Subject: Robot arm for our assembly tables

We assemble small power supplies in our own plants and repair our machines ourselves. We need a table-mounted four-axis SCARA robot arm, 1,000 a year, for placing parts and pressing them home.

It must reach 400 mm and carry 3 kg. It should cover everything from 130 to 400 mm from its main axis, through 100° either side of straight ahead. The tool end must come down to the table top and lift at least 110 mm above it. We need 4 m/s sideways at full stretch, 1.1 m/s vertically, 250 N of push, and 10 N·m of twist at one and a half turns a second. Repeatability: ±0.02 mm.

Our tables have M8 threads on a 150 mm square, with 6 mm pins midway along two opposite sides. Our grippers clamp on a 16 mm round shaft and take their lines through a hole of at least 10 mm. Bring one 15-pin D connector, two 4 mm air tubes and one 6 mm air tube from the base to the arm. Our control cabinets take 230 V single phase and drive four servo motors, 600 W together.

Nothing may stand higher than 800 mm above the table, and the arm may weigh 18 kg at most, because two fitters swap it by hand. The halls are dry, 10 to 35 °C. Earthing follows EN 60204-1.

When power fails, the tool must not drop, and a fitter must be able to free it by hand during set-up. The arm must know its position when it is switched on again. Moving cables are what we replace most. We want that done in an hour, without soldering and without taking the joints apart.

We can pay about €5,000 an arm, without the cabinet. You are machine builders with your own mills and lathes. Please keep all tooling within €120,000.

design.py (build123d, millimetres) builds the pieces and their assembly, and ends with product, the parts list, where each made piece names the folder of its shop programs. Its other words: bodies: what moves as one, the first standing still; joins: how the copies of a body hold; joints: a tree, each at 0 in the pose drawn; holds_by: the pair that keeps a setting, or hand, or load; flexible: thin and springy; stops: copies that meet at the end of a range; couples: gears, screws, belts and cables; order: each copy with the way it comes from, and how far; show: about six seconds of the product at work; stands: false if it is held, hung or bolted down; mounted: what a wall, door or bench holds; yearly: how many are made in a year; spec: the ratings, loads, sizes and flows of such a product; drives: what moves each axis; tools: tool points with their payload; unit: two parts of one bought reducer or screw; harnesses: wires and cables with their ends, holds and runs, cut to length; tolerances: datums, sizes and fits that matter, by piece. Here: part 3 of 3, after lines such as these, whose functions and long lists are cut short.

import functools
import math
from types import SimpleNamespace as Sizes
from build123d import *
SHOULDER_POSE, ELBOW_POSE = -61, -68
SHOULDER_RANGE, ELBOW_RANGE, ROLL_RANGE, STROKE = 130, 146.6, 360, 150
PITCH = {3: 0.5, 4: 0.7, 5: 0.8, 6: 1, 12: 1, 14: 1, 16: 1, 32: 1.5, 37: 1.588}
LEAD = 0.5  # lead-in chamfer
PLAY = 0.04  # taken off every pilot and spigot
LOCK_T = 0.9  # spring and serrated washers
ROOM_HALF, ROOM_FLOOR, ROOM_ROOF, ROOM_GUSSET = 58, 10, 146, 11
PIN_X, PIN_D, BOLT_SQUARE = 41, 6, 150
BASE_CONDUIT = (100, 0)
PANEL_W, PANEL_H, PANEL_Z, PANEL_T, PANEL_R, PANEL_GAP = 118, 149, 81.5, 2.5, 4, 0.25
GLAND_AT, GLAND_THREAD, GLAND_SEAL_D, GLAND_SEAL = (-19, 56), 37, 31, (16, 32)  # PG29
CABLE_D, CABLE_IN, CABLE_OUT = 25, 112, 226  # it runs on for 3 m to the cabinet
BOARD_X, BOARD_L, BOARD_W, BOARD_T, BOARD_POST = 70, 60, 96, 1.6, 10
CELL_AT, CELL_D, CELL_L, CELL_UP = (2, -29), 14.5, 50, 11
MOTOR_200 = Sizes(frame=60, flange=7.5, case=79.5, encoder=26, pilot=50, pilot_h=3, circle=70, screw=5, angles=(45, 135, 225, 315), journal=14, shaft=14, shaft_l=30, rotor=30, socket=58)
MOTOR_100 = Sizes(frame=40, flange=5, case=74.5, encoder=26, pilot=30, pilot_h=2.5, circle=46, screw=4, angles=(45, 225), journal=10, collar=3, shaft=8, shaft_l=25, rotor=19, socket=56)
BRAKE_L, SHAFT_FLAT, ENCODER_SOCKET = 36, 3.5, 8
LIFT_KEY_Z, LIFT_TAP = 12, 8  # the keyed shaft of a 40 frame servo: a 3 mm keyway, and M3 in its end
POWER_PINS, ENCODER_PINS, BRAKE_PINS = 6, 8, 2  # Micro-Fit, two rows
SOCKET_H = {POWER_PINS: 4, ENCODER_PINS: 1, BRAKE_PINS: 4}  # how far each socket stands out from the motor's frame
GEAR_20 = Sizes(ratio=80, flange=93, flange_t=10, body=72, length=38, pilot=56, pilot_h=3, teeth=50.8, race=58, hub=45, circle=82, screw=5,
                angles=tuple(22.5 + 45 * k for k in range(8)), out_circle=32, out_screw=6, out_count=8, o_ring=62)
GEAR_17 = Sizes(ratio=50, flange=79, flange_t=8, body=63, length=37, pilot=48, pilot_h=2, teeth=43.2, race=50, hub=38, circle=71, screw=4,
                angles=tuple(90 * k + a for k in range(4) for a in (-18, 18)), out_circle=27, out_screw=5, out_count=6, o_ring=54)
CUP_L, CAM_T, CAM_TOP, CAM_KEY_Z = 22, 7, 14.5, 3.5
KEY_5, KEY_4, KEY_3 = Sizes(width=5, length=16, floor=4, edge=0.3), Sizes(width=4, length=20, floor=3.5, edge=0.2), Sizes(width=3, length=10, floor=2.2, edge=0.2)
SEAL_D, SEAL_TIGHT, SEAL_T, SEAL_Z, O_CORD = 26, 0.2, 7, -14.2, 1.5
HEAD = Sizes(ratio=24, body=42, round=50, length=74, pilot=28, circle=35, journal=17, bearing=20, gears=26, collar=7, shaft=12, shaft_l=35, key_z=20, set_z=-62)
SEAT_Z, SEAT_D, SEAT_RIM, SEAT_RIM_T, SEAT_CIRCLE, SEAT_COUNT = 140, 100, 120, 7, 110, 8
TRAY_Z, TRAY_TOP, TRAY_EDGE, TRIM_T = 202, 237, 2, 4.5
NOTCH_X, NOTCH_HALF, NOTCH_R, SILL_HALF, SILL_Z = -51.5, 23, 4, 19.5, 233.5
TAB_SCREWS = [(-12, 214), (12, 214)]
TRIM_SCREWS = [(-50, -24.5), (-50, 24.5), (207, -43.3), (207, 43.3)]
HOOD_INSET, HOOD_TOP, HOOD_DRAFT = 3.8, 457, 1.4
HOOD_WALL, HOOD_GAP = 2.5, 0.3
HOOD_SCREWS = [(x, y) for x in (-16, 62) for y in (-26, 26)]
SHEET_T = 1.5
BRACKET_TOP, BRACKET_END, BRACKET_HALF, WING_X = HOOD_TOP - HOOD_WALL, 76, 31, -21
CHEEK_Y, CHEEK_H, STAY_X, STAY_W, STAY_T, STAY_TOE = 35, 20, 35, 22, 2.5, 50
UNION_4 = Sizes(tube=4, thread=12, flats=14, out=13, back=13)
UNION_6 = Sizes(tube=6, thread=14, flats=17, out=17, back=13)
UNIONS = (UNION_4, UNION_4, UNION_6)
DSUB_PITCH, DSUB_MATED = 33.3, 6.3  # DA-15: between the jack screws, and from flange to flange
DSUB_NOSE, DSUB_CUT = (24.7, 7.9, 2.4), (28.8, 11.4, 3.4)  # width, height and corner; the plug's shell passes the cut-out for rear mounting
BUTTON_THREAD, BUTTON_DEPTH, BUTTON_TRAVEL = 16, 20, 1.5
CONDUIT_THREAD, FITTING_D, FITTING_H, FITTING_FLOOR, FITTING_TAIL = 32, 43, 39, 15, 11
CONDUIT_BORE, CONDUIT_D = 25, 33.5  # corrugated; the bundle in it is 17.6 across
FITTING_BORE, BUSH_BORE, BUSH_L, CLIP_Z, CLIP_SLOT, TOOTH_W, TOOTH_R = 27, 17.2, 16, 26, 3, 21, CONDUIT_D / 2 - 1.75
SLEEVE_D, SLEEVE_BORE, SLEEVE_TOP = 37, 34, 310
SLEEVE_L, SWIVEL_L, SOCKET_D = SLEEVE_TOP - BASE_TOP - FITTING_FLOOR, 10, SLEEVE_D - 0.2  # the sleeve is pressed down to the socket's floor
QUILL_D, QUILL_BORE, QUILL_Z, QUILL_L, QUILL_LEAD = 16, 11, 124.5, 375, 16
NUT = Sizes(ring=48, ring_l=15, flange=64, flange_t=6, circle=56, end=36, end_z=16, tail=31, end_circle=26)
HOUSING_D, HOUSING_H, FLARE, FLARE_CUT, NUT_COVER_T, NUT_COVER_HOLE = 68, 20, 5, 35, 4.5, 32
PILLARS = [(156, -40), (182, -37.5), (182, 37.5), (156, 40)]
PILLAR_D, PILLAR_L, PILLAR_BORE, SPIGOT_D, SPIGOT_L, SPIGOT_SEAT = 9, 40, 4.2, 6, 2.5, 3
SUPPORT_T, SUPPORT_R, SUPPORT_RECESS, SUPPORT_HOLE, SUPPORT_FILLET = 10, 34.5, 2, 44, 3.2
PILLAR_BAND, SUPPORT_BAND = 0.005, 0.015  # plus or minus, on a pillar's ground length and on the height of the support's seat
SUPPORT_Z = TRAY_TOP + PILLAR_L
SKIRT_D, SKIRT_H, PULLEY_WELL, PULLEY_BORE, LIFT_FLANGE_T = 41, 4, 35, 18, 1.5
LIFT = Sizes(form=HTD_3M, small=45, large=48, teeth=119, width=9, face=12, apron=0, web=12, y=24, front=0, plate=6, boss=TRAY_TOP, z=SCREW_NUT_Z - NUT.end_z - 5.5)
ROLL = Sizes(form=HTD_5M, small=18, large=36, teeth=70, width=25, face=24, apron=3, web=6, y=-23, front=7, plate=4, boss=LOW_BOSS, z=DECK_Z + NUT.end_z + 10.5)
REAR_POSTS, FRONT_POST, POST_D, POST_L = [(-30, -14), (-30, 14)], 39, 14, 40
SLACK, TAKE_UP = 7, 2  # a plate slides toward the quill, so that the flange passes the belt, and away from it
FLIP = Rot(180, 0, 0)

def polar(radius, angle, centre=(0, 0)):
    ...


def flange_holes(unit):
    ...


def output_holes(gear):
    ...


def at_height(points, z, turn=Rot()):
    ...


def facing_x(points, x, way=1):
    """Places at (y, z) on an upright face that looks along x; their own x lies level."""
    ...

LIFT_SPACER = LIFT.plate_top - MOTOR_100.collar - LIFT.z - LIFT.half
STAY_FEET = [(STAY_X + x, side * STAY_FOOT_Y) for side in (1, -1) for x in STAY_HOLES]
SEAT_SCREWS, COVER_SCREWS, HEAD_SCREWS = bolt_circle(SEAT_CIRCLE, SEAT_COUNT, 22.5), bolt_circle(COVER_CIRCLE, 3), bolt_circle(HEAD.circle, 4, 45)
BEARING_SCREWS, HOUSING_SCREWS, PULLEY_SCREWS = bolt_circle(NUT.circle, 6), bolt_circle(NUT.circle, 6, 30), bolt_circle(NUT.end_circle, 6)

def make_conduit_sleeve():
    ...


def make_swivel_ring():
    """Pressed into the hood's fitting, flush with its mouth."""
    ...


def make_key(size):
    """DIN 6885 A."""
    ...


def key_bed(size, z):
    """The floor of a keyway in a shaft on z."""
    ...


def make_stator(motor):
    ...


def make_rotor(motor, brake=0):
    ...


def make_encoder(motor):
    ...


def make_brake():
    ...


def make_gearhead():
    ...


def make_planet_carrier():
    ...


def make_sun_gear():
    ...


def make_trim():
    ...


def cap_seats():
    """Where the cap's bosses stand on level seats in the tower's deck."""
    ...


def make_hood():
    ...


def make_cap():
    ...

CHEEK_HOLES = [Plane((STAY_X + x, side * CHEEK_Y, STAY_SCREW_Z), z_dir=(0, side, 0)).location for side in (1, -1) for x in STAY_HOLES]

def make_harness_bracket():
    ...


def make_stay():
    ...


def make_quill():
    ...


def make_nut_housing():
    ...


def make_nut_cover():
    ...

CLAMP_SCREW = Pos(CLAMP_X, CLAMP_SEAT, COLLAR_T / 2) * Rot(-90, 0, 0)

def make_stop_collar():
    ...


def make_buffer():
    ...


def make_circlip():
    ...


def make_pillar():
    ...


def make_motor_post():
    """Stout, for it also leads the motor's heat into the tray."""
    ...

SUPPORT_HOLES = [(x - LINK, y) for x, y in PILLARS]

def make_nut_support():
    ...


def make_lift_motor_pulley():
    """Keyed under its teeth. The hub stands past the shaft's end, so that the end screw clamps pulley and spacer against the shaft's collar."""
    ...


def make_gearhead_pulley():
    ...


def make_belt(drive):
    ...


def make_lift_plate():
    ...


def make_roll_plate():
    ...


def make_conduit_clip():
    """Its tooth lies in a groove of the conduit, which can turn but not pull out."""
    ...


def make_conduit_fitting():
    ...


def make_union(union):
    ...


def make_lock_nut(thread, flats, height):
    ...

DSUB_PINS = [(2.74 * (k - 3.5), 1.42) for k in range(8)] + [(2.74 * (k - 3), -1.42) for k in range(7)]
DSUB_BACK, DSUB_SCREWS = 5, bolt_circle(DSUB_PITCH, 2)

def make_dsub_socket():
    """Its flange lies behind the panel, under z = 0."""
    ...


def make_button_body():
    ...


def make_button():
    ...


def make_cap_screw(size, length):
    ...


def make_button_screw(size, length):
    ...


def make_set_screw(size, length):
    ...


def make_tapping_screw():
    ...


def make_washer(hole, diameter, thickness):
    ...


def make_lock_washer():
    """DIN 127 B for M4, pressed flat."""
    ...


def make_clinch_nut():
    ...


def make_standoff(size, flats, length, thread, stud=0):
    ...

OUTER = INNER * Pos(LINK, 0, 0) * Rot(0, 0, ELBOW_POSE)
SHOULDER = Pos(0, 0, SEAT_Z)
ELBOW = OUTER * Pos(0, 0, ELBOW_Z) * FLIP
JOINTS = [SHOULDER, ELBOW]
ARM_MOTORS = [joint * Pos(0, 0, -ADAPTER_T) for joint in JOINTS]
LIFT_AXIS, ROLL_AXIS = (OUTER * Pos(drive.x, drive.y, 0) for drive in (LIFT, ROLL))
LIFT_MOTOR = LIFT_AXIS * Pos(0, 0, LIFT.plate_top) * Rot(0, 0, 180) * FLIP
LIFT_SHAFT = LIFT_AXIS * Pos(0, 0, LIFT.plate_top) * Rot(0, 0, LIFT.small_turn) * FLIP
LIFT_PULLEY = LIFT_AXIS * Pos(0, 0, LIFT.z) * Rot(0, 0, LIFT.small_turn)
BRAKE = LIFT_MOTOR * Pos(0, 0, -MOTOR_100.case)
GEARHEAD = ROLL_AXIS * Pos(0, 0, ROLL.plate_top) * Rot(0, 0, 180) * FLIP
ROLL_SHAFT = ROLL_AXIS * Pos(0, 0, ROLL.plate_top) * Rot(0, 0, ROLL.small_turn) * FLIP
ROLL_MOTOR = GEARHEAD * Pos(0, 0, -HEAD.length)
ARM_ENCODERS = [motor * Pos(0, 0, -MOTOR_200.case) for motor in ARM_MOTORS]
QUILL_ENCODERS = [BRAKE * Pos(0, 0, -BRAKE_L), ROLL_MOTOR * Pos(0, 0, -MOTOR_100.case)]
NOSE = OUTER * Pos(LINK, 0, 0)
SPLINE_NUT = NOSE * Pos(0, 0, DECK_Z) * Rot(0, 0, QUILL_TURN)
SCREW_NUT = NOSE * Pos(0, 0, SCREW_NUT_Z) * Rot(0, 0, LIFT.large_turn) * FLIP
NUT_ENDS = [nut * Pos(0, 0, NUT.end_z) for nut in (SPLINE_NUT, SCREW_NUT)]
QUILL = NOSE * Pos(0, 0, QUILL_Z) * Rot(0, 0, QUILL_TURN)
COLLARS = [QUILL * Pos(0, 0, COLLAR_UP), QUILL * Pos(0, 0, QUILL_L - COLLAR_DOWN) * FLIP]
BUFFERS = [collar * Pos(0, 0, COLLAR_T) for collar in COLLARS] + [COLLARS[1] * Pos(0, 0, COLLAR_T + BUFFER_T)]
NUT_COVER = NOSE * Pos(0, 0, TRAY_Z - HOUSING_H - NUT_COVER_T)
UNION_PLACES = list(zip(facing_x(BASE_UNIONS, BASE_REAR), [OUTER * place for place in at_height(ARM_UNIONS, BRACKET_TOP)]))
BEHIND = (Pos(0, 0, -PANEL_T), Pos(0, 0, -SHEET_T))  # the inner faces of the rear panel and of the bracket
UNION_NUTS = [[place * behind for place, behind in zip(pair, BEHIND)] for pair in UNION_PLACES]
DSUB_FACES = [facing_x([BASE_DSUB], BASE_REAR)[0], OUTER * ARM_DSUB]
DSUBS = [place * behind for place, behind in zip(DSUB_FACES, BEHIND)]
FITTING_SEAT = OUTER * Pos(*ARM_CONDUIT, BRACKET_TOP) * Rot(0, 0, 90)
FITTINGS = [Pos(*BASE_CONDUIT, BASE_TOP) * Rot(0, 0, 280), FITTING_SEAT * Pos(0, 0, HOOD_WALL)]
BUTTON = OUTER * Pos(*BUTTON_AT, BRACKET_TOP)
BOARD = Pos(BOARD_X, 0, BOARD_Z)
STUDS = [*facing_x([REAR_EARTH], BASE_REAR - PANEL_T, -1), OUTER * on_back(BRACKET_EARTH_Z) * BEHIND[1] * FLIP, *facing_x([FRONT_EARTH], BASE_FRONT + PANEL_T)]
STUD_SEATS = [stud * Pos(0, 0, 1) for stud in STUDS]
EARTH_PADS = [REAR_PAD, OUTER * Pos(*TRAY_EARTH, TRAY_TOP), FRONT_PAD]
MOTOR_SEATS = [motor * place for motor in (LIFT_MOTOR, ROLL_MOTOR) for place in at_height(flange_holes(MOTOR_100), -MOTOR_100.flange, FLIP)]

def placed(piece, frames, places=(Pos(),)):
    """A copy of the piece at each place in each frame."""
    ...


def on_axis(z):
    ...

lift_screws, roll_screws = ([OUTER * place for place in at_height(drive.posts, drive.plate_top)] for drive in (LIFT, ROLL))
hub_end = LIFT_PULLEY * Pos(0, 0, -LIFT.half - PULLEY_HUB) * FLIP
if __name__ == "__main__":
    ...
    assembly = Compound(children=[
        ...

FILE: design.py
        *placed(make_cap_screw(4, 20), NUT_ENDS[1:], at_height(PULLEY_SCREWS, LIFT.web + LIFT_FLANGE_T)),  # Lift pulley screw
        NUT_COVER * Pos(0, 0, NUT_COVER_T) * make_nut_housing(),  # Nut housing-1
        NUT_COVER * make_nut_cover(),  # Nut cover-1
        *placed(make_cap_screw(4, 35), [NUT_COVER], at_height(HOUSING_SCREWS, 0, FLIP)),  # Housing screw
        *placed(make_pillar(), [OUTER], at_height(PILLARS, TRAY_TOP)),  # Pillar
        NOSE * Pos(0, 0, SUPPORT_Z) * make_nut_support(),  # Nut support-1
        *placed(make_cap_screw(4, 60), [OUTER], at_height(PILLARS, SUPPORT_Z + SUPPORT_T)),  # Pillar screw
        QUILL * make_quill(),  # Quill-1
        *placed(make_stop_collar(), COLLARS),  # Stop collar
        *placed(make_buffer(), BUFFERS),  # Buffer
        COLLARS[1] * FLIP * make_circlip(),  # Quill circlip-1
        *placed(make_cap_screw(4, 12), COLLARS, [CLAMP_SCREW]),  # Collar screw

        *placed(make_motor_post(), [OUTER], at_height(LIFT.posts, LIFT.boss) + at_height(ROLL.posts, ROLL.boss)),  # Motor post
        LIFT_AXIS * Pos(0, 0, LIFT.boss + POST_L) * make_lift_plate(),  # Lift plate-1
        ROLL_AXIS * Pos(0, 0, ROLL.boss + POST_L) * make_roll_plate(),  # Roll plate-1
        *placed(make_washer(4.3, 9, 0.8), lift_screws + roll_screws),  # Plate washer
        *placed(make_cap_screw(4, 60), lift_screws, on_axis(0.8)),  # Lift plate screw
        *placed(make_cap_screw(4, 60), roll_screws, on_axis(0.8)),  # Roll plate screw
        *placed(make_stator(MOTOR_100), [LIFT_MOTOR]),  # Lift motor stator
        LIFT_SHAFT * make_rotor(MOTOR_100, BRAKE_L),  # Lift motor rotor-1
        BRAKE * make_brake(),  # Lift brake-1
        QUILL_ENCODERS[0] * make_encoder(MOTOR_100),  # Lift motor encoder-1
        LIFT_PULLEY * make_lift_motor_pulley(),  # Lift motor pulley-1
        LIFT_SHAFT * Pos(0, 0, MOTOR_100.collar) * make_washer(8.1, 14, LIFT_SPACER),  # Lift spacer-1
        LIFT_SHAFT * key_bed(KEY_3, LIFT_KEY_Z).location * make_key(KEY_3),  # Lift key-1
        hub_end * make_washer(3.2, 14, 2),  # Lift end washer-1
        hub_end * Pos(0, 0, 2) * make_cap_screw(3, 10),  # Lift end screw-1
        LIFT_AXIS * Pos(0, 0, LIFT.z) * Rot(0, 0, LIFT.heading) * make_belt(LIFT),  # Lift belt-1
        ROLL_MOTOR * make_stator(MOTOR_100),  # Roll motor stator-1
        ROLL_MOTOR * make_rotor(MOTOR_100),  # Roll motor rotor-1
        QUILL_ENCODERS[1] * make_encoder(MOTOR_100),  # Roll motor encoder-1
        *placed(make_lock_washer(), MOTOR_SEATS),  # Lock washer
        *placed(make_cap_screw(4, 12), MOTOR_SEATS, on_axis(LOCK_T)),  # Quill motor screw
        GEARHEAD * make_gearhead(),  # Gearhead-1
        GEARHEAD * make_sun_gear(),  # Sun gear-1
        GEARHEAD * facing_x([(0, HEAD.set_z)], SHAFT_FLAT + 6)[0] * make_set_screw(4, 6),  # Set screw-1
        ROLL_SHAFT * make_planet_carrier(),  # Planet carrier-1
        *placed(make_button_screw(4, 10), [GEARHEAD], at_height(HEAD_SCREWS, ROLL.plate)),  # Gearhead screw
        ROLL_SHAFT * key_bed(KEY_4, HEAD.key_z).location * make_key(KEY_4),  # Pulley key-1
        ROLL_SHAFT * Pos(0, 0, HEAD.collar + ROLL.half) * make_gearhead_pulley(),  # Gearhead pulley-1
        ROLL_AXIS * Pos(0, 0, ROLL.z) * Rot(0, 0, ROLL.heading) * make_belt(ROLL),  # Roll belt-1

        OUTER * make_harness_bracket(),  # Harness bracket-1
        *placed(make_clinch_nut(), [OUTER * place for place in at_height(HOOD_SCREWS, BRACKET_TOP) + CHEEK_HOLES], [BEHIND[1] * FLIP]),  # Clinch nut
        *placed(make_stay(), [OUTER * Pos(STAY_X, 0, 0)], [Rot(), Rot(0, 0, 180)]),  # Stay
        *placed(make_cap_screw(4, 10), [OUTER], at_height(STAY_FEET, TRAY_TOP + STAY_T)),  # Stay screw
        *placed(make_button_screw(3, 8), [OUTER * place for place in CHEEK_HOLES], on_axis(STAY_T)),  # Cheek screw
        *placed(make_button_screw(3, 6), [OUTER * place for place in facing_x(TAB_SCREWS, NOTCH_X, -1)], on_axis(SHEET_T)),  # Bracket screw
        *placed(make_conduit_fitting(), FITTINGS),  # Conduit fitting
        *placed(make_conduit_clip(), FITTINGS),  # Conduit clip
        *placed(make_washer(BUSH_BORE, FITTING_BORE, BUSH_L), FITTINGS, on_axis(-BUSH_L / 2)),  # Cable bush
        FITTINGS[1] * Pos(0, 0, FITTING_H - SWIVEL_L) * make_swivel_ring(),  # Swivel ring-1
        FITTING_SEAT * make_washer(CONDUIT_THREAD + 0.2, 40, HOOD_WALL),  # Fitting washer-1
        FITTING_SEAT * BEHIND[1] * make_lock_nut(CONDUIT_THREAD, 36, 4),  # Conduit nut-1
        FITTINGS[0] * Pos(0, 0, FITTING_FLOOR) * make_conduit_sleeve(),  # Conduit sleeve-1
        *placed(make_union(UNION_4), UNION_PLACES[0] + UNION_PLACES[1]),  # Small union
        *placed(make_lock_nut(UNION_4.thread, UNION_4.flats, 4), UNION_NUTS[0] + UNION_NUTS[1]),  # Small union nut
        *placed(make_union(UNION_6), UNION_PLACES[2]),  # Large union
        *placed(make_lock_nut(UNION_6.thread, UNION_6.flats, 4), UNION_NUTS[2]),  # Large union nut
        *placed(make_dsub_socket(), DSUBS),  # User socket
        *placed(make_standoff(3, 4.75, DSUB_MATED - PANEL_T, 3, 6), DSUB_FACES[:1], at_height(DSUB_SCREWS, 0)),  # Short jack screw
        *placed(make_standoff(3, 4.75, DSUB_MATED - SHEET_T, 4, 6), DSUB_FACES[1:], at_height(DSUB_SCREWS, 0)),  # Jack screw
        BUTTON * make_button_body(),  # Brake switch-1
        BUTTON * make_button(),  # Brake button-1
        BUTTON * BEHIND[1] * Rot(0, 0, 30) * make_lock_nut(BUTTON_THREAD, 19, 2.5),  # Switch nut-1

        OUTER * make_trim(),  # Trim-1
        *placed(make_button_screw(3, 10), [OUTER], at_height(TRIM_SCREWS, TRAY_TOP + TRIM_T)),  # Trim screw
        OUTER * make_hood(),  # Hood-1
        *placed(make_button_screw(3, 6), [OUTER], at_height(HOOD_SCREWS, HOOD_TOP)),  # Hood screw
        OUTER * make_cap(),  # Cap-1
        *placed(make_tapping_screw(), [OUTER * place for place in cap_seats()], [Pos(0, 0, -3) * FLIP]),  # Tower screw
    ])


# The product's description

def each(name, first, last=None):
    """The names of copies 1 to first, or first to last."""
    return [f"{name}-{k}" for k in (range(first, last + 1) if last else range(1, first + 1))]


def made(name, material, finish):
    return {name: {"folder": name.lower().replace(" ", "_"), "material": material, "finish": finish}}


def bought(what, material, finish, grams, *threads):
    return {"bought": what, "material": material, "finish": finish, "grams": grams, **({"threads": sum(threads, [])} if threads else {})}


def threads(size, start, end, places=((0, 0),), male=False):
    return [{"male": male, "d": size, "pitch": PITCH[size], "from": [x, y, start], "to": [x, y, end]} for x, y in places]


def cross_threads(size, z, inner, outer, angles):
    return [{"male": False, "d": size, "pitch": PITCH[size], "from": [*polar(inner, angle), z], "to": [*polar(outer, angle), z]} for angle in angles]


def point(frame, x=0, y=0, z=0):
    return list((frame * Pos(x, y, z)).position)


def way(frame, x=0, y=0, z=0):
    return list((frame * Pos(x, y, z)).position - frame.position)


def reducer(joint, gear, name, grams):
    return {f"{joint} circular spline": bought(name, "cast iron", "grey steel", grams[0]),
            f"{joint} output bearing": bought(name, "bearing steel", "bright steel", grams[1]),
            f"{joint} flexspline": bought(name, "alloy steel", "bright steel", grams[2], threads(gear.out_screw, gear.length, gear.length - 12, output_holes(gear))),
            f"{joint} wave generator": bought(name, "bearing steel", "bright steel", grams[3]),
            f"{joint} O-ring": {"bought": f"ORING {gear.o_ring}x{O_CORD}", "material": "rubber NBR"}}


def unions(name, union, finish, grams):
    what = f"push-in bulkhead union, {union.tube} mm tube, M{union.thread} x 1, 10 bar"
    return {name: bought(what, "brass", finish, grams, threads(union.thread, 0, 3 - union.back, male=True)),
            f"{name} nut": bought(f"hex lock nut M{union.thread}x1", "brass", "nickel", 2, threads(union.thread, 0, -4))}


def put(copies, direction=None, travel=60):
    copies = [copies] if isinstance(copies, str) else copies
    return {"put": copies, "from": direction, "travel": travel} if direction else {"put": copies}


def hinge(name, on, moves, frame, **more):
    return {"name": name, "type": "hinge", "on": on, "moves": moves, "at": point(frame), "axis": ABOVE, **more}


ABOVE, BELOW, AHEAD, ASTERN = [0, 0, 1], [0, 0, -1], [-1, 0, 0], [1, 0, 0]
WHITE, BLUE = "#f4f4f0 paint", "#2f8fe6 plastic"
SERVO_200 = "AC servo motor 200 W, 60 frame, 0.64 N m, 1.55 A, absolute encoder"
SERVO_100 = "AC servo motor 100 W, 40 frame, 0.32 N m, 0.9 A, absolute encoder"
SERVO_BRAKED = SERVO_100 + ", 24 V spring brake, keyed shaft"
PLANETARY = "planetary gearbox 42, two stages, 24 to 1, low backlash, 12 mm shaft on a 17 mm journal, 780 N radial load at mid-shaft"
SCREW_SPLINE = "ball screw spline 16 x 16, hollow, with two rotary nuts"
SWITCH = "panel push button 16 mm, momentary, changeover, 2.8 mm tabs, 3 A"
CONDUIT_END = "conduit fitting M32 x 1.5, straight, with locking clip and split strain relief bush"
DOME_GLAND = "black dome cable gland PG29, for 18 to 25 mm"
STANDARD = {
    "ISO10642 M3x8": ["Panel screw", "Cover screw"], "ISO10642 M3x12": ["Floor screw"],
    "ISO7380 M3x6": ["Board screw", "Bracket screw", "Hood screw"], "ISO7380 M3x8": ["Cheek screw"], "ISO7380 M3x10": ["Trim screw"],
    "ISO7380 M4x8": ["Earth screw"], "ISO7380 M4x10": ["Gearhead screw"],
    "ISO4762 M3x10": ["Lift end screw"], "ISO4762 M4x10": ["Seat screw", "Stay screw"], "ISO4762 M4x12": ["End screw", "Pulley screw", "Collar screw", "Quill motor screw"],
    "ISO4762 M4x14": ["Bearing screw"], "ISO4762 M4x16": ["Elbow ring screw"], "ISO4762 M4x20": ["Lift pulley screw"], "ISO4762 M4x30": ["Elbow flange screw"],
    "ISO4762 M4x35": ["Housing screw"], "ISO4762 M4x45": ["Cup screw"], "ISO4762 M4x60": ["Pillar screw", "Lift plate screw", "Roll plate screw"],
    "ISO4762 M5x16": ["Arm motor screw"], "ISO4762 M5x20": ["Shoulder ring screw", "Elbow output screw"], "ISO4762 M6x16": ["Stop screw"], "ISO4762 M6x20": ["Shoulder output screw"],
    "ISO4026 M4x6": ["Set screw"], "TAPPING 2.9x13": ["Tower screw"], "CLINCH M3": ["Clinch nut"], "ISO4032 M4": ["Earth nut"], "ISO7089 M4": ["Plate washer"], "ISO7089 M6": ["Stop washer"],
}
PLATED = ["Stop screw", "Housing screw", "Collar screw", "Earth screw"]


def motor_steps(joint, number, adapter, out, back):
    """Builds a motor, its seal and its cam onto the adapter."""
    return [put(adapter), put(f"Shaft seal-{number}", back, 20),
            put([f"Arm motor {part}-{number}" for part in ("stator", "rotor", "encoder")], back), put(each("Arm motor screw", 4 * number - 3, 4 * number), back, 130),
            {"put": [f"Cam key-{number}"], "path": [way(JOINTS[number - 1], 4), [40 * k for k in out]]},
            put(f"{joint} wave generator-1", out), put(f"End washer-{number}", out), put(f"End screw-{number}", out), put(f"{joint} O-ring-1", out)]


def gear_unit(joint):
    return [f"{joint} {part}-1" for part in ("circular spline", "output bearing", "flexspline")]


def user_line_steps(end, out, back, jack_screw):
    """Fits the unions and the D-sub to the rear panel (end 1) or the bracket (end 2)."""
    return [put([f"Small union-{end}", f"Small union-{end + 2}", f"Large union-{end}"], out, 30),
            put([f"Small union nut-{end}", f"Small union nut-{end + 2}", f"Large union nut-{end}"], back, 30),
            put(f"User socket-{end}", way(DSUBS[end - 1], z=-1), 20), put(each(jack_screw, 2), way(DSUBS[end - 1], z=1), 20)]


def earth_screw_steps(number, travel):
    """The screw goes in once, with its ring terminal on it."""
    return [put(f"Earth {part}-{number}", way(EARTH_PADS[number - 1], z=1), travel) for part in ("washer", "screw")]


def earth_stud_step(number):
    return put(f"Earth stud-{number}", way(STUDS[number - 1], z=1), 20)


def earth_nut_steps(number):
    """They follow the ring terminal onto the stud."""
    return [put(copy, way(STUDS[number - 1], z=1), 20) for copy in (f"Earth washer-{number + len(EARTH_PADS)}", f"Earth nut-{number}")]


def into_belt(group, height):
    """A drive comes down into its slack belt, and is drawn back to tension it."""
    return {"put": [group], "path": [way(OUTER, SLACK), [0, 0, height]]}


# Screws in the drives and on turning parts go in with threadlocker.
ORDER = [
    put("Base-1"), put("Dowel-1", ABOVE),
    {"group": "shoulder drive", "steps": [*motor_steps("Shoulder", 1, "Shoulder seat-1", ABOVE, BELOW), put("Dowel-2", ABOVE),
                                          put(gear_unit("Shoulder"), ABOVE), put(each("Shoulder ring screw", 8), ABOVE)]},
    put("@shoulder drive", ABOVE, 160), put(each("Seat screw", SEAT_COUNT), ABOVE),
    {"group": "board", "steps": [put("Battery board-1"), put("Cell holder-1", ABOVE), put(each("Board standoff", 4), BELOW), put(each("Board screw", 4), ABOVE), put("Backup cell-1", ABOVE)]},
    {"put": ["@board"], "path": [[0, 0, 5], [100, 0, 0]]}, put(each("Floor screw", 4), BELOW),
    {"group": "inner arm", "steps": [put("Inner arm-1"), put("Dowel-3", BELOW), put("Dowel-4", ABOVE)]},
    put("@inner arm", ABOVE), put(each("Shoulder output screw", 8), ABOVE), put("Arm cover-1", ABOVE), put(each("Cover screw", 3), ABOVE),
    put(each("Stop washer", 2), ABOVE), put(each("Stop screw", 2), ABOVE),
    {"group": "elbow drive", "steps": motor_steps("Elbow", 2, "Elbow flange-1", BELOW, ABOVE)},
    {"group": "outer arm", "steps": [put("Tray-1"), put("Dowel-5", ABOVE), put(gear_unit("Elbow"), ABOVE), put(each("Elbow ring screw", 4), ABOVE),
                                     put("@elbow drive", ABOVE), put(each("Elbow flange screw", 4), ABOVE, 150), put("Stop spacer-1", BELOW), put("Stop screw-3", BELOW)]},
    put("@outer arm", ABOVE), put(each("Elbow output screw", 6), BELOW), put("Arm cover-2", BELOW), put(each("Cover screw", 4, 6), BELOW),
    put(["Nut bearing-1", "Spline nut-1"], ABOVE, 70), put(each("Bearing screw", 6), ABOVE),
    put("Nut housing-1", BELOW), put("Nut cover-1", BELOW), put(each("Housing screw", 6), BELOW),
    put("Roll pulley-1", ABOVE), put(each("Pulley screw", 6), ABOVE), put(each("Motor post", 6), ABOVE),
    {"group": "roll drive", "steps": [
        put(["Gearhead-1", "Sun gear-1", "Planet carrier-1"]), put(["Roll motor stator-1", "Roll motor rotor-1", "Roll motor encoder-1"], ABOVE),
        put(each("Lock washer", 3, 4), ABOVE, 120), put(each("Quill motor screw", 3, 4), ABOVE, 120), put("Set screw-1", way(GEARHEAD, 1), 30),
        put("Roll plate-1", BELOW), put(each("Gearhead screw", 4), BELOW),
        put("Pulley key-1", way(ROLL_SHAFT, 1)), put("Gearhead pulley-1", BELOW), put("Pulley washer-1", BELOW), put("End screw-3", BELOW)]},
    put("Roll belt-1", ABOVE), into_belt("@roll drive", 140), put(each("Plate washer", 4, 6), ABOVE, 200), put(each("Roll plate screw", 3), ABOVE, 240),
    {"group": "lift drive", "steps": [
        put("Lift plate-1"), put(["Lift motor stator-1", "Lift motor rotor-1", "Lift brake-1", "Lift motor encoder-1"], ABOVE),
        put(each("Lock washer", 2), ABOVE, 160), put(each("Quill motor screw", 2), ABOVE, 160),
        put("Lift spacer-1", BELOW), put("Lift key-1", way(LIFT_SHAFT, 1)), put("Lift motor pulley-1", BELOW), put("Lift end washer-1", BELOW), put("Lift end screw-1", BELOW)]},
    {"group": "screw nut", "steps": [put("Nut support-1"), put(["Nut bearing-2", "Screw nut-1", "Quill-1"], ABOVE, 180), put("Stop cup-1", ABOVE, 220), put(each("Cup screw", 6), ABOVE),
                                     put("Lift pulley-1", BELOW, 170), put("Lift belt-1", BELOW, 170), put("Lift flange-1", BELOW, 170), put(each("Lift pulley screw", 6), BELOW)]},
    put(each("Pillar", 4), ABOVE), put("@screw nut", ABOVE, 180), put(each("Pillar screw", 4), ABOVE, 100),
    into_belt("@lift drive", 180), put(each("Plate washer", 3), ABOVE, 200), put(each("Lift plate screw", 3), ABOVE, 220),
    put("Buffer-1", BELOW), put("Stop collar-1", BELOW), put("Buffer-3", ABOVE), put("Buffer-2", ABOVE), put("Stop collar-2", ABOVE), put("Quill circlip-1", ABOVE),
    *[put(f"Collar screw-{k + 1}", way(collar, y=1), 30) for k, collar in enumerate(COLLARS)],
    put(each("Stay", 2), ABOVE, 200), put(each("Stay screw", 4), ABOVE, 230),
    {"group": "hood fitting", "steps": [put(["Conduit fitting-2", "Cable bush-2"]), put("Swivel ring-1", ABOVE)]},
    {"group": "bracket", "steps": [
        put("Harness bracket-1"), earth_stud_step(2),
        put(each("Clinch nut", 4), BELOW, 10), put(each("Clinch nut", 5, 6), way(OUTER, y=-1), 10), put(each("Clinch nut", 7, 8), way(OUTER, y=1), 10),
        *user_line_steps(2, ABOVE, BELOW, "Jack screw"), put(["Brake switch-1", "Brake button-1"], ABOVE), put("Switch nut-1", BELOW),
        put("Fitting washer-1", ABOVE), put("@hood fitting", ABOVE), put("Conduit nut-1", BELOW)]},
    put("@bracket", ABOVE, 260), put(each("Cheek screw", 2), way(OUTER, y=1)), put(each("Cheek screw", 3, 4), way(OUTER, y=-1)), put(each("Bracket screw", 2), way(OUTER, -1)),
    put(["Conduit fitting-1", "Cable bush-1"], ABOVE), put("Conduit sleeve-1", ABOVE),  # the split bushes go in after the cables
    *[put(f"Conduit clip-{k + 1}", way(fitting, 1), 15) for k, fitting in enumerate(FITTINGS)], *earth_screw_steps(2, 230), *earth_nut_steps(2),
    {"group": "rear panel", "steps": [put("Rear panel-1"), earth_stud_step(1), *user_line_steps(1, ASTERN, AHEAD, "Short jack screw"),
                                      put(["Cable gland-1", "Gland seal-1"], ASTERN), put("Gland nut-1", AHEAD), put("Robot cable-1", ASTERN), *earth_nut_steps(1)]},
    # each of the base's earth screws is driven straight through the open end, while the panel stands aside on that one lead
    *earth_screw_steps(1, 60), put("@rear panel", ASTERN), put(each("Panel screw", 5, 8), ASTERN),
    {"group": "front panel", "steps": [put("Front panel-1"), earth_stud_step(3), *earth_nut_steps(3)]},
    *earth_screw_steps(3, 60), put("@front panel", AHEAD), put(each("Panel screw", 4), AHEAD),
    put("Trim-1", ABOVE, 280), put(each("Trim screw", 4), ABOVE),
    {"group": "hood", "steps": [put("Hood-1"), put("Cap-1", ABOVE), put(each("Tower screw", 3), BELOW, 290)]},
    put("@hood", ABOVE, 270), put(each("Hood screw", 4), ABOVE),
]

# Supply rails, all from the control cabinet through the robot cable:
#   motor feeds, 3 x 0 to 230 V from its four servo drives: shoulder and elbow 1.55 A (4.7 A peak), lift and roll 0.9 A (2.7 A peak), on 0.34 mm2;
#   24 V, 0.3 A for the lift brake, whose coil has its other end on 0V: the cabinet switches the plus onto BRAKE, so that a short to 0V or earth closes the brake;
#   the button changes the coil over to RELEASE, which is live only while the cabinet's key stands at set-up and the drives are off;
#   5 V, 0.4 A for the four encoders, through the battery board, which adds 3.6 V for their turn counters.
# The cabinet's two-channel stop circuit brakes the motors, then cuts their feeds and BRAKE, so that the spring brake closes.
# Every screen has a pin in each plug, and is earthed in the cabinet; the encoders' screens also meet the base through the board's standoffs.
PHASES = [("U", "red"), ("V", "white"), ("W", "black")]
LINK_CORES = [("+5V", "red", 0.1), ("GND", "black", 0.1), ("D{}P", "blue", 0.02), ("D{}N", "violet", 0.02), ("SCREEN", "grey", 0)]
ENCODER_CORES = LINK_CORES + [("VBAT", "orange", 0.01), ("GND", "brown", 0.01)]
BRAKE_CORES = [("BRAKE", "yellow"), ("RELEASE", "red"), ("0V", "blue")]
USER_COLOURS = ["white", "brown", "green", "yellow", "grey", "pink", "blue", "red", "black", "violet", "orange", "white", "brown", "green", "yellow"]
USER_CORES = [(f"USER{k + 1}", colour, 0.5) for k, colour in enumerate(USER_COLOURS)] + [("SHELL", "grey", 0)]
EARTH_WIRE = "0.75 mm2 green-yellow PTFE"
ARM_AXES = [(2, "elbow", 1.55), (3, "lift", 0.9), (4, "roll", 0.9)]
FEED_X, FEED_Y, FEED_LOOP = 42, -44, 25  # the arm's harness unplugs from the robot cable here; its loops let the plug pairs come out with the rear panel
FEED_PAIRS = {"elbow feed": (46, 71, 148), "lift feed": (59, 68, 140), "roll feed": (72, 70, 136), "brake feed": (84, 78, 105)}  # height, and the lengths on both sides
USER_PAIRS = [Pos(104, 22, 56), OUTER * Pos(-10, -6, 392)]
BASE_LEADS = {"board elbow": 140, "board lift": 140, "board roll": 140}
PANEL_LEADS = {"user in": 110, "air 1 in": 145, "air 2 in": 160, "air 3 in": 178}  # slack enough to lay the rear panel aside
HOOD_LEADS = {"elbow motor": 165, "elbow encoder": 139, "lift motor": 142, "lift encoder": 97, "brake": 117, "roll motor": 105, "roll encoder": 90, "switch": 87, "user out": 65,
              "bracket earth": 62, "air 1 out": 93, "air 2 out": 79, "air 3 out": 130}


def motor_plug(copy, frame, motor, z, pins):
    return {"on": copy, "by": f"Micro-Fit 2x{pins // 2}", "at": point(frame, motor.frame / 2 + SOCKET_H[pins], 0, z), "out": way(frame, 1), "row": way(frame, y=1), "keyed": "cut length and marker sleeve"}


def power_plug(copy, frame, motor):
    return motor_plug(copy, frame, motor, -motor.socket, POWER_PINS)


def encoder_plug(copy, frame, motor):
    return motor_plug(copy, frame, motor, -ENCODER_SOCKET, ENCODER_PINS)


def cable_lead(y, z):
    """Where cores leave the robot cable's jacket inside the base."""
    return {"on": "Robot cable-1", "by": "lead", "at": [CABLE_IN, GLAND_AT[0] + y, GLAND_AT[1] + z], "out": AHEAD}


def feed_plugs(other, out):
    return {end: {"by": "Micro-Fit 2x2" if end == "brake feed" else "Mini-Fit 2x3", "at": [FEED_X, FEED_Y, z], "out": out, "row": [0, 1, 0], "mates": f"{other}.{end}", "keyed": "housing colour"}
            for end, (z, tail, loop) in FEED_PAIRS.items()}


def board_plug(ref):
    return {"board": "Battery board-1", "ref": ref, "keyed": "housing colour"}


def screw_ring(number, out):
    return {"on": f"Earth screw-{number}", "by": "ring M4", "at": point(EARTH_PADS[number - 1]), "out": out, "row": way(EARTH_PADS[number - 1], z=1), "after": f"Earth screw-{number}"}


def stud_ring(number, out):
    return {"on": f"Earth stud-{number}", "by": "ring M4", "at": point(STUD_SEATS[number - 1]), "out": out, "row": way(STUDS[number - 1], z=1), "after": f"Earth nut-{number}"}


def user_plug(end, mate, out):
    return {"by": "DF11 2x8", "at": point(USER_PAIRS[end - 1]), "out": out, "row": way(USER_PAIRS[end - 1], 1), "mates": mate, "body": ("base", "outer arm")[end - 1]}


def user_tail(end, name, after):
    """A short lead that is soldered to a D-sub on the bench; the screen's wire goes to the shell."""
    frame, cups = DSUBS[end - 1], DSUB_PINS + [(DSUB_NOSE[0] / 2, 0)]
    socket_end = {"on": f"User socket-{end}", "by": "solder", "at": point(frame, z=-DSUB_BACK), "out": way(frame, z=-1),
                  "pins": {str(k + 1): point(frame, x, y, -DSUB_BACK) for k, (x, y) in enumerate(cups)}}
    return {"name": f"User {name}", "after": after, "ends": {"socket": socket_end, "plug": user_plug(end, f"Arm.user {name}", BELOW)}, "runs": [["socket", 34, "plug"]],
            "wires": [[net, f"socket.{k + 1}", f"plug.{k + 1}", f"AWG26 {colour} PTFE", amps] for k, (net, colour, amps) in enumerate(USER_CORES)]}


def air_end(line, end):
    frame, copy = UNION_PLACES[line][end - 1], f"Large union-{end}" if UNIONS[line] is UNION_6 else f"Small union-{2 * line + end}"
    return {"on": copy, "by": "fitting", "at": point(frame, z=-UNIONS[line].back), "out": way(frame, z=-1)}


def cable(kind, diameter, start, end, cores, axis=0, skip=(0, 0)):
    """Its cores and its screen go pin for pin, after the pins that it skips at each end."""
    return {"kind": kind, "d": diameter, "from": start, "to": end, "cores": [[net.format(axis), *(str(pins + k + 1) for pins in skip), colour, amps] for k, (net, colour, amps) in enumerate(cores)]}


def motor_cable(axis, amps, start, end, skip=0):
    cores = [(phase + "{}", colour, amps) for phase, colour in PHASES] + [("PE", "green-yellow", 0), ("BRAID{}", "grey", 0)]
    return cable("4x0.34 screened ETFE robot cable 600 V", 4.3, start, end, cores, axis, (skip, 0))


def encoder_cable(axis, start, end):
    return cable("6x0.14 screened twisted pair ETFE robot cable", 4.2, start, end, ENCODER_CORES, axis)


HARNESSES = [
    {"name": "Cell lead", "after": "Backup cell-1",
     "ends": {"cell": {"on": "Backup cell-1", "by": "lead", "at": point(BOARD, CELL_AT[0] + CELL_L / 2, CELL_AT[1], BOARD_T + CELL_UP), "out": ASTERN}, "board": board_plug("J7")},
     "runs": [["cell", 55, "board"]], "wires": [["CELL", "cell.1", "board.1", "AWG26 red", 0.01], ["GND", "cell.2", "board.2", "AWG26 black", 0.01]]},
    {"name": "Shoulder encoder", "after": "Floor screw-1",
     "ends": {"board": board_plug("J2"), "encoder": encoder_plug("Arm motor encoder-1", ARM_ENCODERS[0], MOTOR_200)},
     "runs": [["board", 150, [58, 22, 88], [88, 10, 72], "encoder"]], "cables": [encoder_cable(1, "board", "encoder")]},
    {"name": "Front earth", "after": "Earth stud-3",
     "ends": {"rib": screw_ring(3, [0, 1, 0]), "panel": stud_ring(3, BELOW)},
     "runs": [["rib", 140, "panel"]], "wires": [["PE", "rib.1", "panel.1", EARTH_WIRE]]},
    # the robot cable's own tails: they are made up once it is in its gland, and plugged as the rear panel goes on
    {"name": "Power", "after": "Robot cable-1",
     "ends": {"feed": cable_lead(-4, 4), "shoulder motor": power_plug("Arm motor stator-1", ARM_MOTORS[0], MOTOR_200), **feed_plugs("Arm", ASTERN)},
     "runs": [["feed", 222, [72, -23, 61], [52, -20, 84], [77, -16, 108], [102, -10, 86], [80, -2, 64], "shoulder motor"], *[["feed", tail, end] for end, (z, tail, loop) in FEED_PAIRS.items()]],
     "wires": [*[[net, f"feed.{4 * POWER_PINS + k + 1}", f"brake feed.{k + 1}", f"AWG24 {colour} PTFE", 0.3] for k, (net, colour) in enumerate(BRAKE_CORES)],
               *[["PE", f"feed.{axis * POWER_PINS}", f"{joint} feed.{POWER_PINS}", EARTH_WIRE] for axis, joint, amps in ARM_AXES[:2]]],
     "cables": [motor_cable(1, 1.55, "feed", "shoulder motor"), *[motor_cable(axis, amps, "feed", f"{joint} feed", (axis - 1) * POWER_PINS) for axis, joint, amps in ARM_AXES]]},
    {"name": "Encoder link", "after": "Robot cable-1",
     "ends": {"feed": cable_lead(4, -6), "board": board_plug("J1")}, "runs": [["feed", 150, [84, -8, 100], "board"]],
     "cables": [cable("4x0.14 screened twisted pair ETFE cable", 3.4, "feed", "board", LINK_CORES, axis + 1, [axis * len(LINK_CORES)] * 2) for axis in range(4)]},
    {"name": "Base earth", "after": "Robot cable-1",
     "ends": {"feed": cable_lead(8, 4), "rib": screw_ring(1, ABOVE), "panel": stud_ring(1, BELOW)},
     "runs": [["feed", 145, "rib"], ["feed", 78, "panel"]], "wires": [["PE", "feed.1", "rib.1", EARTH_WIRE], ["PE", "feed.2", "panel.1", EARTH_WIRE]]},
    user_tail(1, "in", "User socket-1"), user_tail(2, "out", "User socket-2"),
    # the harness that flexes is a spare part: it has no soldered end, and each of its plugs passes the conduit's fittings
    {"name": "Arm", "after": "Conduit sleeve-1",
     "ends": {**feed_plugs("Power", AHEAD), "board elbow": board_plug("J3"), "board lift": board_plug("J4"), "board roll": board_plug("J5"),
              "user in": user_plug(1, "User in.plug", ABOVE), "user out": user_plug(2, "User out.plug", ABOVE),
              **{f"air {line + 1} {name}": air_end(line, end) for line in range(3) for end, name in ((1, "in"), (2, "out"))},
              "elbow motor": {**power_plug("Arm motor stator-2", ARM_MOTORS[1], MOTOR_200), "exit": ABOVE},
              "elbow encoder": {**encoder_plug("Arm motor encoder-2", ARM_ENCODERS[1], MOTOR_200), "exit": ABOVE},
              "lift motor": {**power_plug("Lift motor stator-1", LIFT_MOTOR, MOTOR_100), "exit": ABOVE},
              "lift encoder": encoder_plug("Lift motor encoder-1", QUILL_ENCODERS[0], MOTOR_100),
              "brake": {**motor_plug("Lift brake-1", BRAKE, MOTOR_100, -BRAKE_L / 2, BRAKE_PINS), "exit": ABOVE},
              "roll motor": power_plug("Roll motor stator-1", ROLL_MOTOR, MOTOR_100),
              "roll encoder": encoder_plug("Roll motor encoder-1", QUILL_ENCODERS[1], MOTOR_100),
              "switch": {"on": "Brake switch-1", "by": "spade 2.8", "at": point(BUTTON, z=-BUTTON_DEPTH), "out": BELOW, "row": way(BUTTON, y=1), "pitch": 5},  # closed, open, common
              "tray earth": screw_ring(2, way(OUTER, y=-1)), "bracket earth": stud_ring(2, way(STUDS[1], y=-1))},
     # the bushes grip the cables; the clips' teeth hold the conduit in sleeve and fitting, where it swivels while the cables twist inside it
     "holds": {"wall": {"by": "tape", "on": "Base-1", "at": [FEED_X, 5.5 - ROOM_HALF, 122], "along": ASTERN},
               "roof": {"by": "Cable bush-1", "at": point(FITTINGS[0]), "along": ABOVE},
               "foot": {"by": "Conduit sleeve-1", "at": point(FITTINGS[0], z=FITTING_FLOOR + 2), "along": ABOVE},
               "base": {"by": "Conduit sleeve-1", "at": [*BASE_CONDUIT, SLEEVE_TOP - 6], "along": ABOVE},
               "hood": {"by": "Swivel ring-1", "at": point(FITTINGS[1], z=FITTING_H - 8), "along": BELOW},
               "head": {"by": "Conduit fitting-2", "at": point(FITTINGS[1], z=FITTING_FLOOR + 2), "along": BELOW},
               "bush": {"by": "Cable bush-2", "at": point(FITTINGS[1]), "along": BELOW},
               "stay": {"tie": "Stay-1", "at": point(OUTER, STAY_X + 8, CHEEK_Y + STAY_T + 1.5, 340), "along": BELOW}},
     "runs": [*[[end, loop, [0, FEED_Y, z + FEED_LOOP], "wall"] for end, (z, tail, loop) in FEED_PAIRS.items()], ["wall", 105, "roof"],
              *[[end, length, "roof"] for end, length in (BASE_LEADS | PANEL_LEADS).items()],
              {"via": ["roof", 17, "foot"], "cover": "tape"},
              {"via": ["foot", 127, "base", 670, point(FITTINGS[0], z=350), [3, 89, 658], "hood", 14, "head"], "cover": f"white conduit {CONDUIT_BORE}"},
              {"via": ["head", 17, "bush"], "cover": "tape"},
              *[["bush", length, end] for end, length in HOOD_LEADS.items()], ["bush", 147, "stay", 125, "tray earth"]],
     "wires": [*[[net, f"brake feed.{k + 1}", to, f"AWG24 {colour} PTFE", 0.3] for k, ((net, colour), to) in enumerate(zip(BRAKE_CORES, ("switch.1", "switch.2", "brake.2")))],
               ["COIL", "switch.3", "brake.1", "AWG24 orange PTFE", 0.3],
               ["PE", f"elbow feed.{POWER_PINS}", "tray earth.1", EARTH_WIRE], ["PE", f"lift feed.{POWER_PINS}", "bracket earth.1", EARTH_WIRE]],
     "cables": [*[motor_cable(axis, amps, f"{joint} feed", f"{joint} motor") for axis, joint, amps in ARM_AXES],
                *[encoder_cable(axis, f"board {joint}", f"{joint} encoder") for axis, joint, amps in ARM_AXES],
                cable("15x0.14 screened ETFE robot cable", 5.6, "user in", "user out", USER_CORES),
                *[{"kind": kind, "d": union.tube, "from": f"air {line + 1} in", "to": f"air {line + 1} out"}
                  for line, (union, kind) in enumerate(zip(UNIONS, ("PU hose 4x2.5", "PU hose 4x2.5", "PU hose 6x4")))]]},
]

product = {
    "name": "Four-axis SCARA robot, 400 mm reach, 3 kg",
    "yearly": 1000,
    "pieces": {
        **made("Base", "aluminium 6063-T6", WHITE), **made("Front panel", "steel DC01", WHITE), **made("Rear panel", "steel DC01", WHITE),
        **made("Battery board", "FR4", "green plastic"), **made("Conduit sleeve", "acetal (POM)", "black plastic"), **made("Swivel ring", "acetal (POM)", "black plastic"),
        **made("Shoulder seat", "aluminium 6061-T6", "aluminium"), **made("Elbow flange", "aluminium 6061-T6", "aluminium"),
        **made("Inner arm", "aluminium A356", WHITE), **made("Arm cover", "aluminium 5052-H32", WHITE), **made("Tray", "aluminium A356", WHITE),
        **made("Nut housing", "aluminium 6061-T6", WHITE), **made("Nut cover", "aluminium 6061-T6", WHITE), **made("Nut support", "aluminium 6061-T6", "aluminium"),
        **made("Pillar", "free-cutting steel 11SMnPb30", "blackened steel"), **made("Stop collar", "steel C45", "blackened steel"), **made("Buffer", "rubber NBR", "black rubber"),
        **made("Roll pulley", "aluminium 6061-T6", "aluminium"), **made("Lift pulley", "aluminium 6061-T6", "aluminium"),
        **made("Lift flange", "aluminium 5052-H32", "aluminium"), **made("Stop cup", "aluminium 6061-T6", "aluminium"), **made("Motor post", "aluminium 6061-T6", "aluminium"),
        **made("Lift plate", "aluminium 5052-H32", "aluminium"), **made("Roll plate", "mild steel S235", "zinc steel"),
        **made("Harness bracket", "steel DC01", "#dfdecb paint"), **made("Stay", "steel DC01", "zinc steel"),
        **made("Hood", "ABS V0", "#f8f8f5 plastic"), **made("Cap", "ABS V0", BLUE), **made("Trim", "ABS V0", BLUE),
        **reducer("Shoulder", GEAR_20, "strain wave reducer, unit 20, 80 to 1, 34 N m, crossed roller output", (370, 190, 300, 120)),
        **reducer("Elbow", GEAR_17, "strain wave reducer, unit 17, 50 to 1, 16 N m, crossed roller output", (260, 130, 205, 85)),
        "Arm motor stator": bought(SERVO_200, "aluminium", "black paint", 830),
        "Arm motor rotor": bought(SERVO_200, "steel", "bright steel", 290, threads(4, MOTOR_200.shaft_l, MOTOR_200.shaft_l - 12)),
        "Arm motor encoder": bought(SERVO_200, "PBT", "dark grey plastic", 80),
        "Lift motor stator": bought(SERVO_BRAKED, "aluminium", "black paint", 330),
        "Lift motor rotor": bought(SERVO_BRAKED, "steel", "bright steel", 130, threads(3, MOTOR_100.shaft_l, MOTOR_100.shaft_l - LIFT_TAP)),
        "Lift brake": bought(SERVO_BRAKED, "steel", "grey steel", 290),
        "Lift motor encoder": bought(SERVO_BRAKED, "PBT", "dark grey plastic", 50),
        "Roll motor stator": bought(SERVO_100, "aluminium", "black paint", 330),
        "Roll motor rotor": bought(SERVO_100, "steel", "bright steel", 120),
        "Roll motor encoder": bought(SERVO_100, "PBT", "dark grey plastic", 50),
        "Gearhead": bought(PLANETARY, "steel", "grey steel", 330, threads(4, 0, -8, HEAD_SCREWS), threads(4, -HEAD.length, 10 - HEAD.length, flange_holes(MOTOR_100))),
        "Planet carrier": bought(PLANETARY, "steel", "bright steel", 120, threads(4, HEAD.shaft_l, HEAD.shaft_l - 12)),
        "Sun gear": bought(PLANETARY, "steel", "bright steel", 50, cross_threads(4, HEAD.set_z, 4, 9.7, [0])),
        "Quill": bought(SCREW_SPLINE, "bearing steel", "bright steel", 290),
        "Nut bearing": bought(SCREW_SPLINE, "bearing steel", "bright steel", 170),
        "Spline nut": bought(SCREW_SPLINE, "bearing steel", "bright steel", 210, threads(4, NUT.end_z, NUT.end_z - 8, PULLEY_SCREWS)),
        "Screw nut": bought(SCREW_SPLINE, "bearing steel", "bright steel", 190, threads(4, NUT.end_z, NUT.end_z - 8, PULLEY_SCREWS)),
        "Lift motor pulley": bought("timing pulley HTD 3M, 45 teeth, 9 mm belt, bore 8, keyway", "aluminium 6061", "aluminium", 52),
        "Gearhead pulley": bought("timing pulley HTD 5M, 18 teeth, 25 mm belt, bore 12, keyway", "steel", "blackened steel", 91),
        "Lift belt": {**bought("timing belt round-tooth 3 mm, 9 wide, endless, 357 long, 119 teeth", "rubber", "black rubber", 7), "flexible": True},
        "Roll belt": {**bought("timing belt round-tooth 5 mm, 25 wide, endless, 350 long, 70 teeth, high-torque grade", "rubber", "black rubber", 34), "flexible": True},
        "Shaft seal": bought("rotary shaft seal 14 x 26 x 7, type A, FKM", "rubber FKM", "black rubber", 6),
        "Cam key": bought("parallel key DIN6885 A 5 x 5 x 16, steel C45", "steel C45", "bright steel", 3),
        "Pulley key": bought("parallel key DIN6885 A 4 x 4 x 20, steel C45", "steel C45", "bright steel", 2.4),
        "Lift key": bought("parallel key DIN6885 A 3 x 3 x 10, steel C45", "steel C45", "bright steel", 0.7),
        "Lift spacer": bought("ground spacer ring 8.1 x 14 x 4", "steel C45", "blackened steel", 3.2),
        "Lift end washer": bought("shaft end washer 3.2 x 14 x 2", "steel C45", "blackened steel", 2.3),
        "End washer": bought("large washer ISO7093 M4", "steel", "zinc steel", 0.8),
        "Lock washer": bought("spring lock washer M4, DIN 127 B, 4.1 x 7.6 x 0.9", "zinc steel", "zinc steel", 0.2),
        "Earth stud": bought("flanged weld stud M4 x 10", "mild steel S235", "copper", 1, threads(4, 1, 10, male=True)),
        "Pulley washer": bought("shaft end washer 4.3 x 16 x 3", "steel C45", "blackened steel", 4),
        "Earth washer": bought("serrated lock washer M4, DIN 6798 A, 4.3 x 8", "zinc steel", "zinc steel", 0.2),
        "Stop spacer": bought("hardened spacer washer 6.4 x 12 x 3", "steel C45", "zinc steel", 2),
        "Dowel": bought("hardened dowel pin 4 m6 x 12, steel, ISO 8734", "hardened steel, 60 HRC", "ground steel", 1.2),
        "Quill circlip": {**bought("shaft circlip DIN 471 16 x 1, groove 15.2 x 1.1", "spring steel", "blackened steel", 0.8), "flexible": True},
        "Board standoff": bought("board spacer M3 x 10, tapped through, brass", "brass", "brass", 1.8, threads(3, 0, BOARD_POST)),
        "Cell holder": {**bought("spring clip for a 14.5 mm cell, two solder pins", "spring steel", "nickel", 1.7), "flexible": True},
        "Backup cell": bought("primary cell ER14505 3.6 V, sleeved, with a lead and JST PH plug", "steel", "#7040a0 plastic", 18),
        "Robot cable": bought("composite robot cable 25 mm, screened motor and encoder elements, brake and earth cores, to the cabinet", "PVC", "black rubber", 90),
        "Cable gland": bought(DOME_GLAND, "PA6", "black plastic", 40, threads(GLAND_THREAD, 0, -11, male=True)),
        "Gland seal": bought(DOME_GLAND, "rubber NBR", "black rubber", 7),
        "Gland nut": bought("lock nut PG29, nylon", "PA6", "black plastic", 6, threads(GLAND_THREAD, 0, -6)),
        "Conduit fitting": bought(CONDUIT_END, "PA6-GF30", "black plastic", 34, threads(CONDUIT_THREAD, 0, -FITTING_TAIL, male=True)),
        "Conduit clip": bought(CONDUIT_END, "PA6", "black plastic", 1),
        "Cable bush": bought(CONDUIT_END, "rubber NBR", "black rubber", 5),
        "Fitting washer": bought("nylon washer for M32, 32.2 x 40 x 2.5", "PA6", "black plastic", 1.3),
        "Conduit nut": bought("lock nut of the conduit fitting, M32 x 1.5", "brass", "nickel", 11, threads(CONDUIT_THREAD, 0, -4)),
        **unions("Small union", UNION_4, "nickel", 15), **unions("Large union", UNION_6, "nickel", 23),
        "User socket": bought("D-sub socket DA-15, solder cups", "steel", "nickel", 9, threads(3, 0, -DSUB_BACK, DSUB_SCREWS)),
        "Jack screw": bought("D-sub jack screw M3 x 6, 4.8 high", "brass", "nickel", 1, threads(3, 0, -6, male=True)),
        "Short jack screw": bought("D-sub jack screw M3 x 6, 3.8 high", "brass", "nickel", 0.8, threads(3, 0, -6, male=True)),
        "Brake switch": bought(SWITCH, "stainless steel 304", "stainless steel", 14, threads(BUTTON_THREAD, 0, -12, male=True)),
        "Brake button": bought(SWITCH, "stainless steel 304", "stainless steel", 3),
        "Switch nut": bought("lock nut of the push button, M16 x 1", "brass", "nickel", 2, threads(BUTTON_THREAD, 0, -2.5)),
        **{name: {"bought": standard, **({"finish": "zinc steel"} if name in PLATED else {})} for standard, names in STANDARD.items() for name in names},
    },
    "bodies": {
        "base": ["Base-1"],
        "inner arm": ["Inner arm-1", "Shoulder flexspline-1", "Elbow flexspline-1", *each("Shoulder output screw", 8), *each("Elbow output screw", 6), *each("Arm cover", 2), *each("Cover screw", 6),
                      *each("Dowel", 3, 4)],
        "outer arm": [
            "Tray-1", "Elbow circular spline-1", "Elbow output bearing-1", "Elbow O-ring-1", "Elbow flange-1", "Shaft seal-2", "Arm motor stator-2", "Arm motor encoder-2",
            *each("Arm motor screw", 5, 8), *each("Elbow ring screw", 4), *each("Elbow flange screw", 4), "Stop spacer-1", "Stop screw-3", "Dowel-5",
            *each("Nut bearing", 2), *each("Bearing screw", 6), "Nut housing-1", "Nut cover-1", *each("Housing screw", 6), *each("Pillar", 4), "Nut support-1", *each("Pillar screw", 4),
            "Stop cup-1", *each("Cup screw", 6), *each("Motor post", 6), "Lift plate-1", "Roll plate-1", *each("Plate washer", 6), *each("Lift plate screw", 3), *each("Roll plate screw", 3),
            "Lift motor stator-1", "Lift brake-1", "Lift motor encoder-1", "Roll motor stator-1", "Roll motor encoder-1", *each("Quill motor screw", 4),
            "Gearhead-1", *each("Gearhead screw", 4), "Lift belt-1", "Roll belt-1",
            "Harness bracket-1", *each("Clinch nut", 8), *each("Stay", 2), *each("Stay screw", 4), *each("Cheek screw", 4), *each("Bracket screw", 2),
            *each("Lock washer", 4), "Earth washer-2", "Earth screw-2", "Earth stud-2", "Earth washer-5", "Earth nut-2",
            "Conduit fitting-2", "Conduit clip-2", "Cable bush-2", "Swivel ring-1", "Fitting washer-1", "Conduit nut-1",
            "Small union-2", "Small union-4", "Large union-2", "Small union nut-2", "Small union nut-4", "Large union nut-2", "User socket-2", *each("Jack screw", 2),
            "Brake switch-1", "Switch nut-1", "Trim-1", *each("Trim screw", 4), "Hood-1", *each("Hood screw", 4), "Cap-1", *each("Tower screw", 3)],
        "spline nut": ["Spline nut-1", "Roll pulley-1", *each("Pulley screw", 6)],
        "quill": ["Quill-1", *each("Stop collar", 2), *each("Buffer", 3), *each("Collar screw", 2), "Quill circlip-1"],
        "shoulder rotor": ["Arm motor rotor-1", "Cam key-1", "Shoulder wave generator-1", "End washer-1", "End screw-1"],
        "elbow rotor": ["Arm motor rotor-2", "Cam key-2", "Elbow wave generator-1", "End washer-2", "End screw-2"],
        "screw nut": ["Screw nut-1", "Lift pulley-1", "Lift flange-1", *each("Lift pulley screw", 6)],
        "lift rotor": ["Lift motor rotor-1", "Lift spacer-1", "Lift key-1", "Lift motor pulley-1", "Lift end washer-1", "Lift end screw-1"],
        "roll shaft": ["Planet carrier-1", "Pulley key-1", "Gearhead pulley-1", "Pulley washer-1", "End screw-3"],
        "roll rotor": ["Roll motor rotor-1", "Sun gear-1", "Set screw-1"],
        "button": ["Brake button-1"],
    },
    "joins": [
        ["Shaft seal-1", "Shoulder seat-1", "press"], ["Shaft seal-2", "Elbow flange-1", "press"], ["Conduit sleeve-1", "Conduit fitting-1", "press"], ["Swivel ring-1", "Conduit fitting-2", "press"],
        *[[nut, "Harness bracket-1", "press"] for nut in each("Clinch nut", 8)],
        *[[f"Stop collar-{k}", "Quill-1", "clamp"] for k in (1, 2)], *[[f"Buffer-{k}", f"Stop collar-{k}", "glue"] for k in (1, 2)], ["Buffer-3", "Buffer-2", "glue"],
        *[[dowel, seat, "press"] for dowel, seat in zip(each("Dowel", 5), ("Base-1", "Shoulder seat-1", "Inner arm-1", "Inner arm-1", "Tray-1"))],
        *[[stud, sheet, "weld"] for stud, sheet in zip(each("Earth stud", 3), ("Rear panel-1", "Harness bracket-1", "Front panel-1"))],
        ["Gland seal-1", "Robot cable-1", "clamp"], ["Cell holder-1", "Battery board-1", "solder"], ["Cell holder-1", "Backup cell-1", "clamp"],
    ],

    "joints": [
        hinge("shoulder", "base", "inner arm", SHOULDER * Pos(0, 0, CUP_L + 6), range=[-SHOULDER_RANGE - SHOULDER_POSE, SHOULDER_RANGE - SHOULDER_POSE]),
        hinge("elbow", "inner arm", "outer arm", ELBOW * Pos(0, 0, CUP_L + 6), range=[-ELBOW_RANGE - ELBOW_POSE, ELBOW_RANGE - ELBOW_POSE]),
        hinge("roll", "outer arm", "spline nut", SPLINE_NUT, range=[-ROLL_RANGE, ROLL_RANGE]),
        {"name": "lift", "type": "slide", "on": "spline nut", "moves": "quill", "at": point(SPLINE_NUT), "axis": ABOVE, "range": [-STROKE, 0]},
        hinge("shoulder rotor", "base", "shoulder rotor", ARM_MOTORS[0]),
        hinge("elbow rotor", "outer arm", "elbow rotor", ARM_MOTORS[1]),
        hinge("screw nut", "outer arm", "screw nut", SCREW_NUT),
        hinge("lift rotor", "outer arm", "lift rotor", LIFT_MOTOR),
        hinge("roll shaft", "outer arm", "roll shaft", GEARHEAD),
        hinge("roll rotor", "outer arm", "roll rotor", ROLL_MOTOR),
        {"name": "brake release", "type": "slide", "on": "outer arm", "moves": "button", "at": point(BUTTON, z=5), "axis": BELOW, "range": [0, BUTTON_TRAVEL],
         "holds_by": ["Brake switch-1", "Brake button-1"]},
    ],
    # shoulder and elbow meet their stop screws 3 and 1.7 degrees past their ranges
    "stops": [{"joint": "lift", "at": 0, "between": ["Buffer-1", "Spline nut-1"]}, {"joint": "lift", "at": -STROKE, "between": ["Buffer-3", "Stop cup-1"]}],
    "couples": [
        {"follows": "shoulder rotor", "drive": "shoulder", "ratio": -GEAR_20.ratio, "between": ["Shoulder wave generator-1", "Shoulder flexspline-1"], "unit": True},
        {"follows": "elbow rotor", "drive": "elbow", "ratio": GEAR_17.ratio, "between": ["Elbow wave generator-1", "Elbow flexspline-1"], "unit": True},
        # the screw nut also turns one to one with the roll, which keeps the quill's height
        {"follows": "screw nut", "drive": "lift", "ratio": -360 / QUILL_LEAD, "between": ["Screw nut-1", "Quill-1"], "unit": True},
        {"follows": "lift rotor", "drive": "screw nut", "between": ["Lift motor pulley-1", "Lift pulley-1"], "belt": "Lift belt-1"},  # 45 to 48 teeth
        {"follows": "roll shaft", "drive": "roll", "between": ["Gearhead pulley-1", "Roll pulley-1"], "belt": "Roll belt-1"},  # 18 to 36 teeth
        {"follows": "roll rotor", "drive": "roll shaft", "ratio": HEAD.ratio, "between": ["Sun gear-1", "Planet carrier-1"], "unit": True},
    ],
    "drives": [  # the cabinet limits the torques to what the two reducers and the roll belt bear
        {"joint": "shoulder", "by": ["Arm motor stator-1", "Arm motor rotor-1"], "rated": 34, "peak": 74, "speed": 375},
        {"joint": "elbow", "by": ["Arm motor stator-2", "Arm motor rotor-2"], "rated": 16, "peak": 34, "speed": 600},
        {"joint": "lift", "by": ["Lift motor stator-1", "Lift motor rotor-1"], "rated": 100, "peak": 250, "speed": 1250, "brake": True, "with": "roll"},
        {"joint": "roll", "by": ["Roll motor stator-1", "Roll motor rotor-1"], "rated": 8, "peak": 12, "speed": 625},
    ],
    "tools": [{"on": "Quill-1", "at": point(QUILL), "payload_kg": 3}],
    "tolerances": {  # they keep the screw nut square to the quill
        "Pillar": {"datums": [[PILLAR_D / 2 - LEAD, 0, 0], [(SPIGOT_D - PLAY) / 2, 0, -SPIGOT_L / 2]], "features": [{"at": [PILLAR_D / 2 - LEAD, 0, PILLAR_L], "place": PILLAR_BAND}]},
        "Nut support": {"datums": [[0, NUT.circle / 2, 0], [0, NUT.flange / 2, SUPPORT_T - SUPPORT_RECESS / 2], [*SUPPORT_HOLES[0], SPIGOT_SEAT / 2]],
                        "features": [{"at": [0, NUT.circle / 2, SUPPORT_T - SUPPORT_RECESS], "place": SUPPORT_BAND}]},
    },
    "order": ORDER,
    "harnesses": HARNESSES,
    "show": [
        {"move": {"shoulder": 15, "elbow": 25, "roll": 90}, "seconds": 0.7},
        {"move": {"lift": -115}, "seconds": 0.5},
        {"move": {"lift": 0}, "seconds": 0.5},
        {"move": {"shoulder": 135, "elbow": 125, "roll": -270}, "seconds": 1.6},
        {"move": {"lift": -115, "roll": -90}, "seconds": 0.7},
        {"move": {"lift": 0}, "seconds": 0.5},
        {"move": {"shoulder": 0, "elbow": 0, "roll": 0}, "seconds": 1.6},
    ],
    "stands": False,  # four M8 bolts and two dowels hold it to its table
    "mounted": ["Base-1"],
    "spec": {"grams": 16000, "volts": 230, "watts": 600, "mates": [["Base-1", f"holes {BOLT_SQUARE}"]],
             "loads": [{"on": "Quill-1", "newtons": 250, "way": ABOVE, "at": point(QUILL)}]},
}
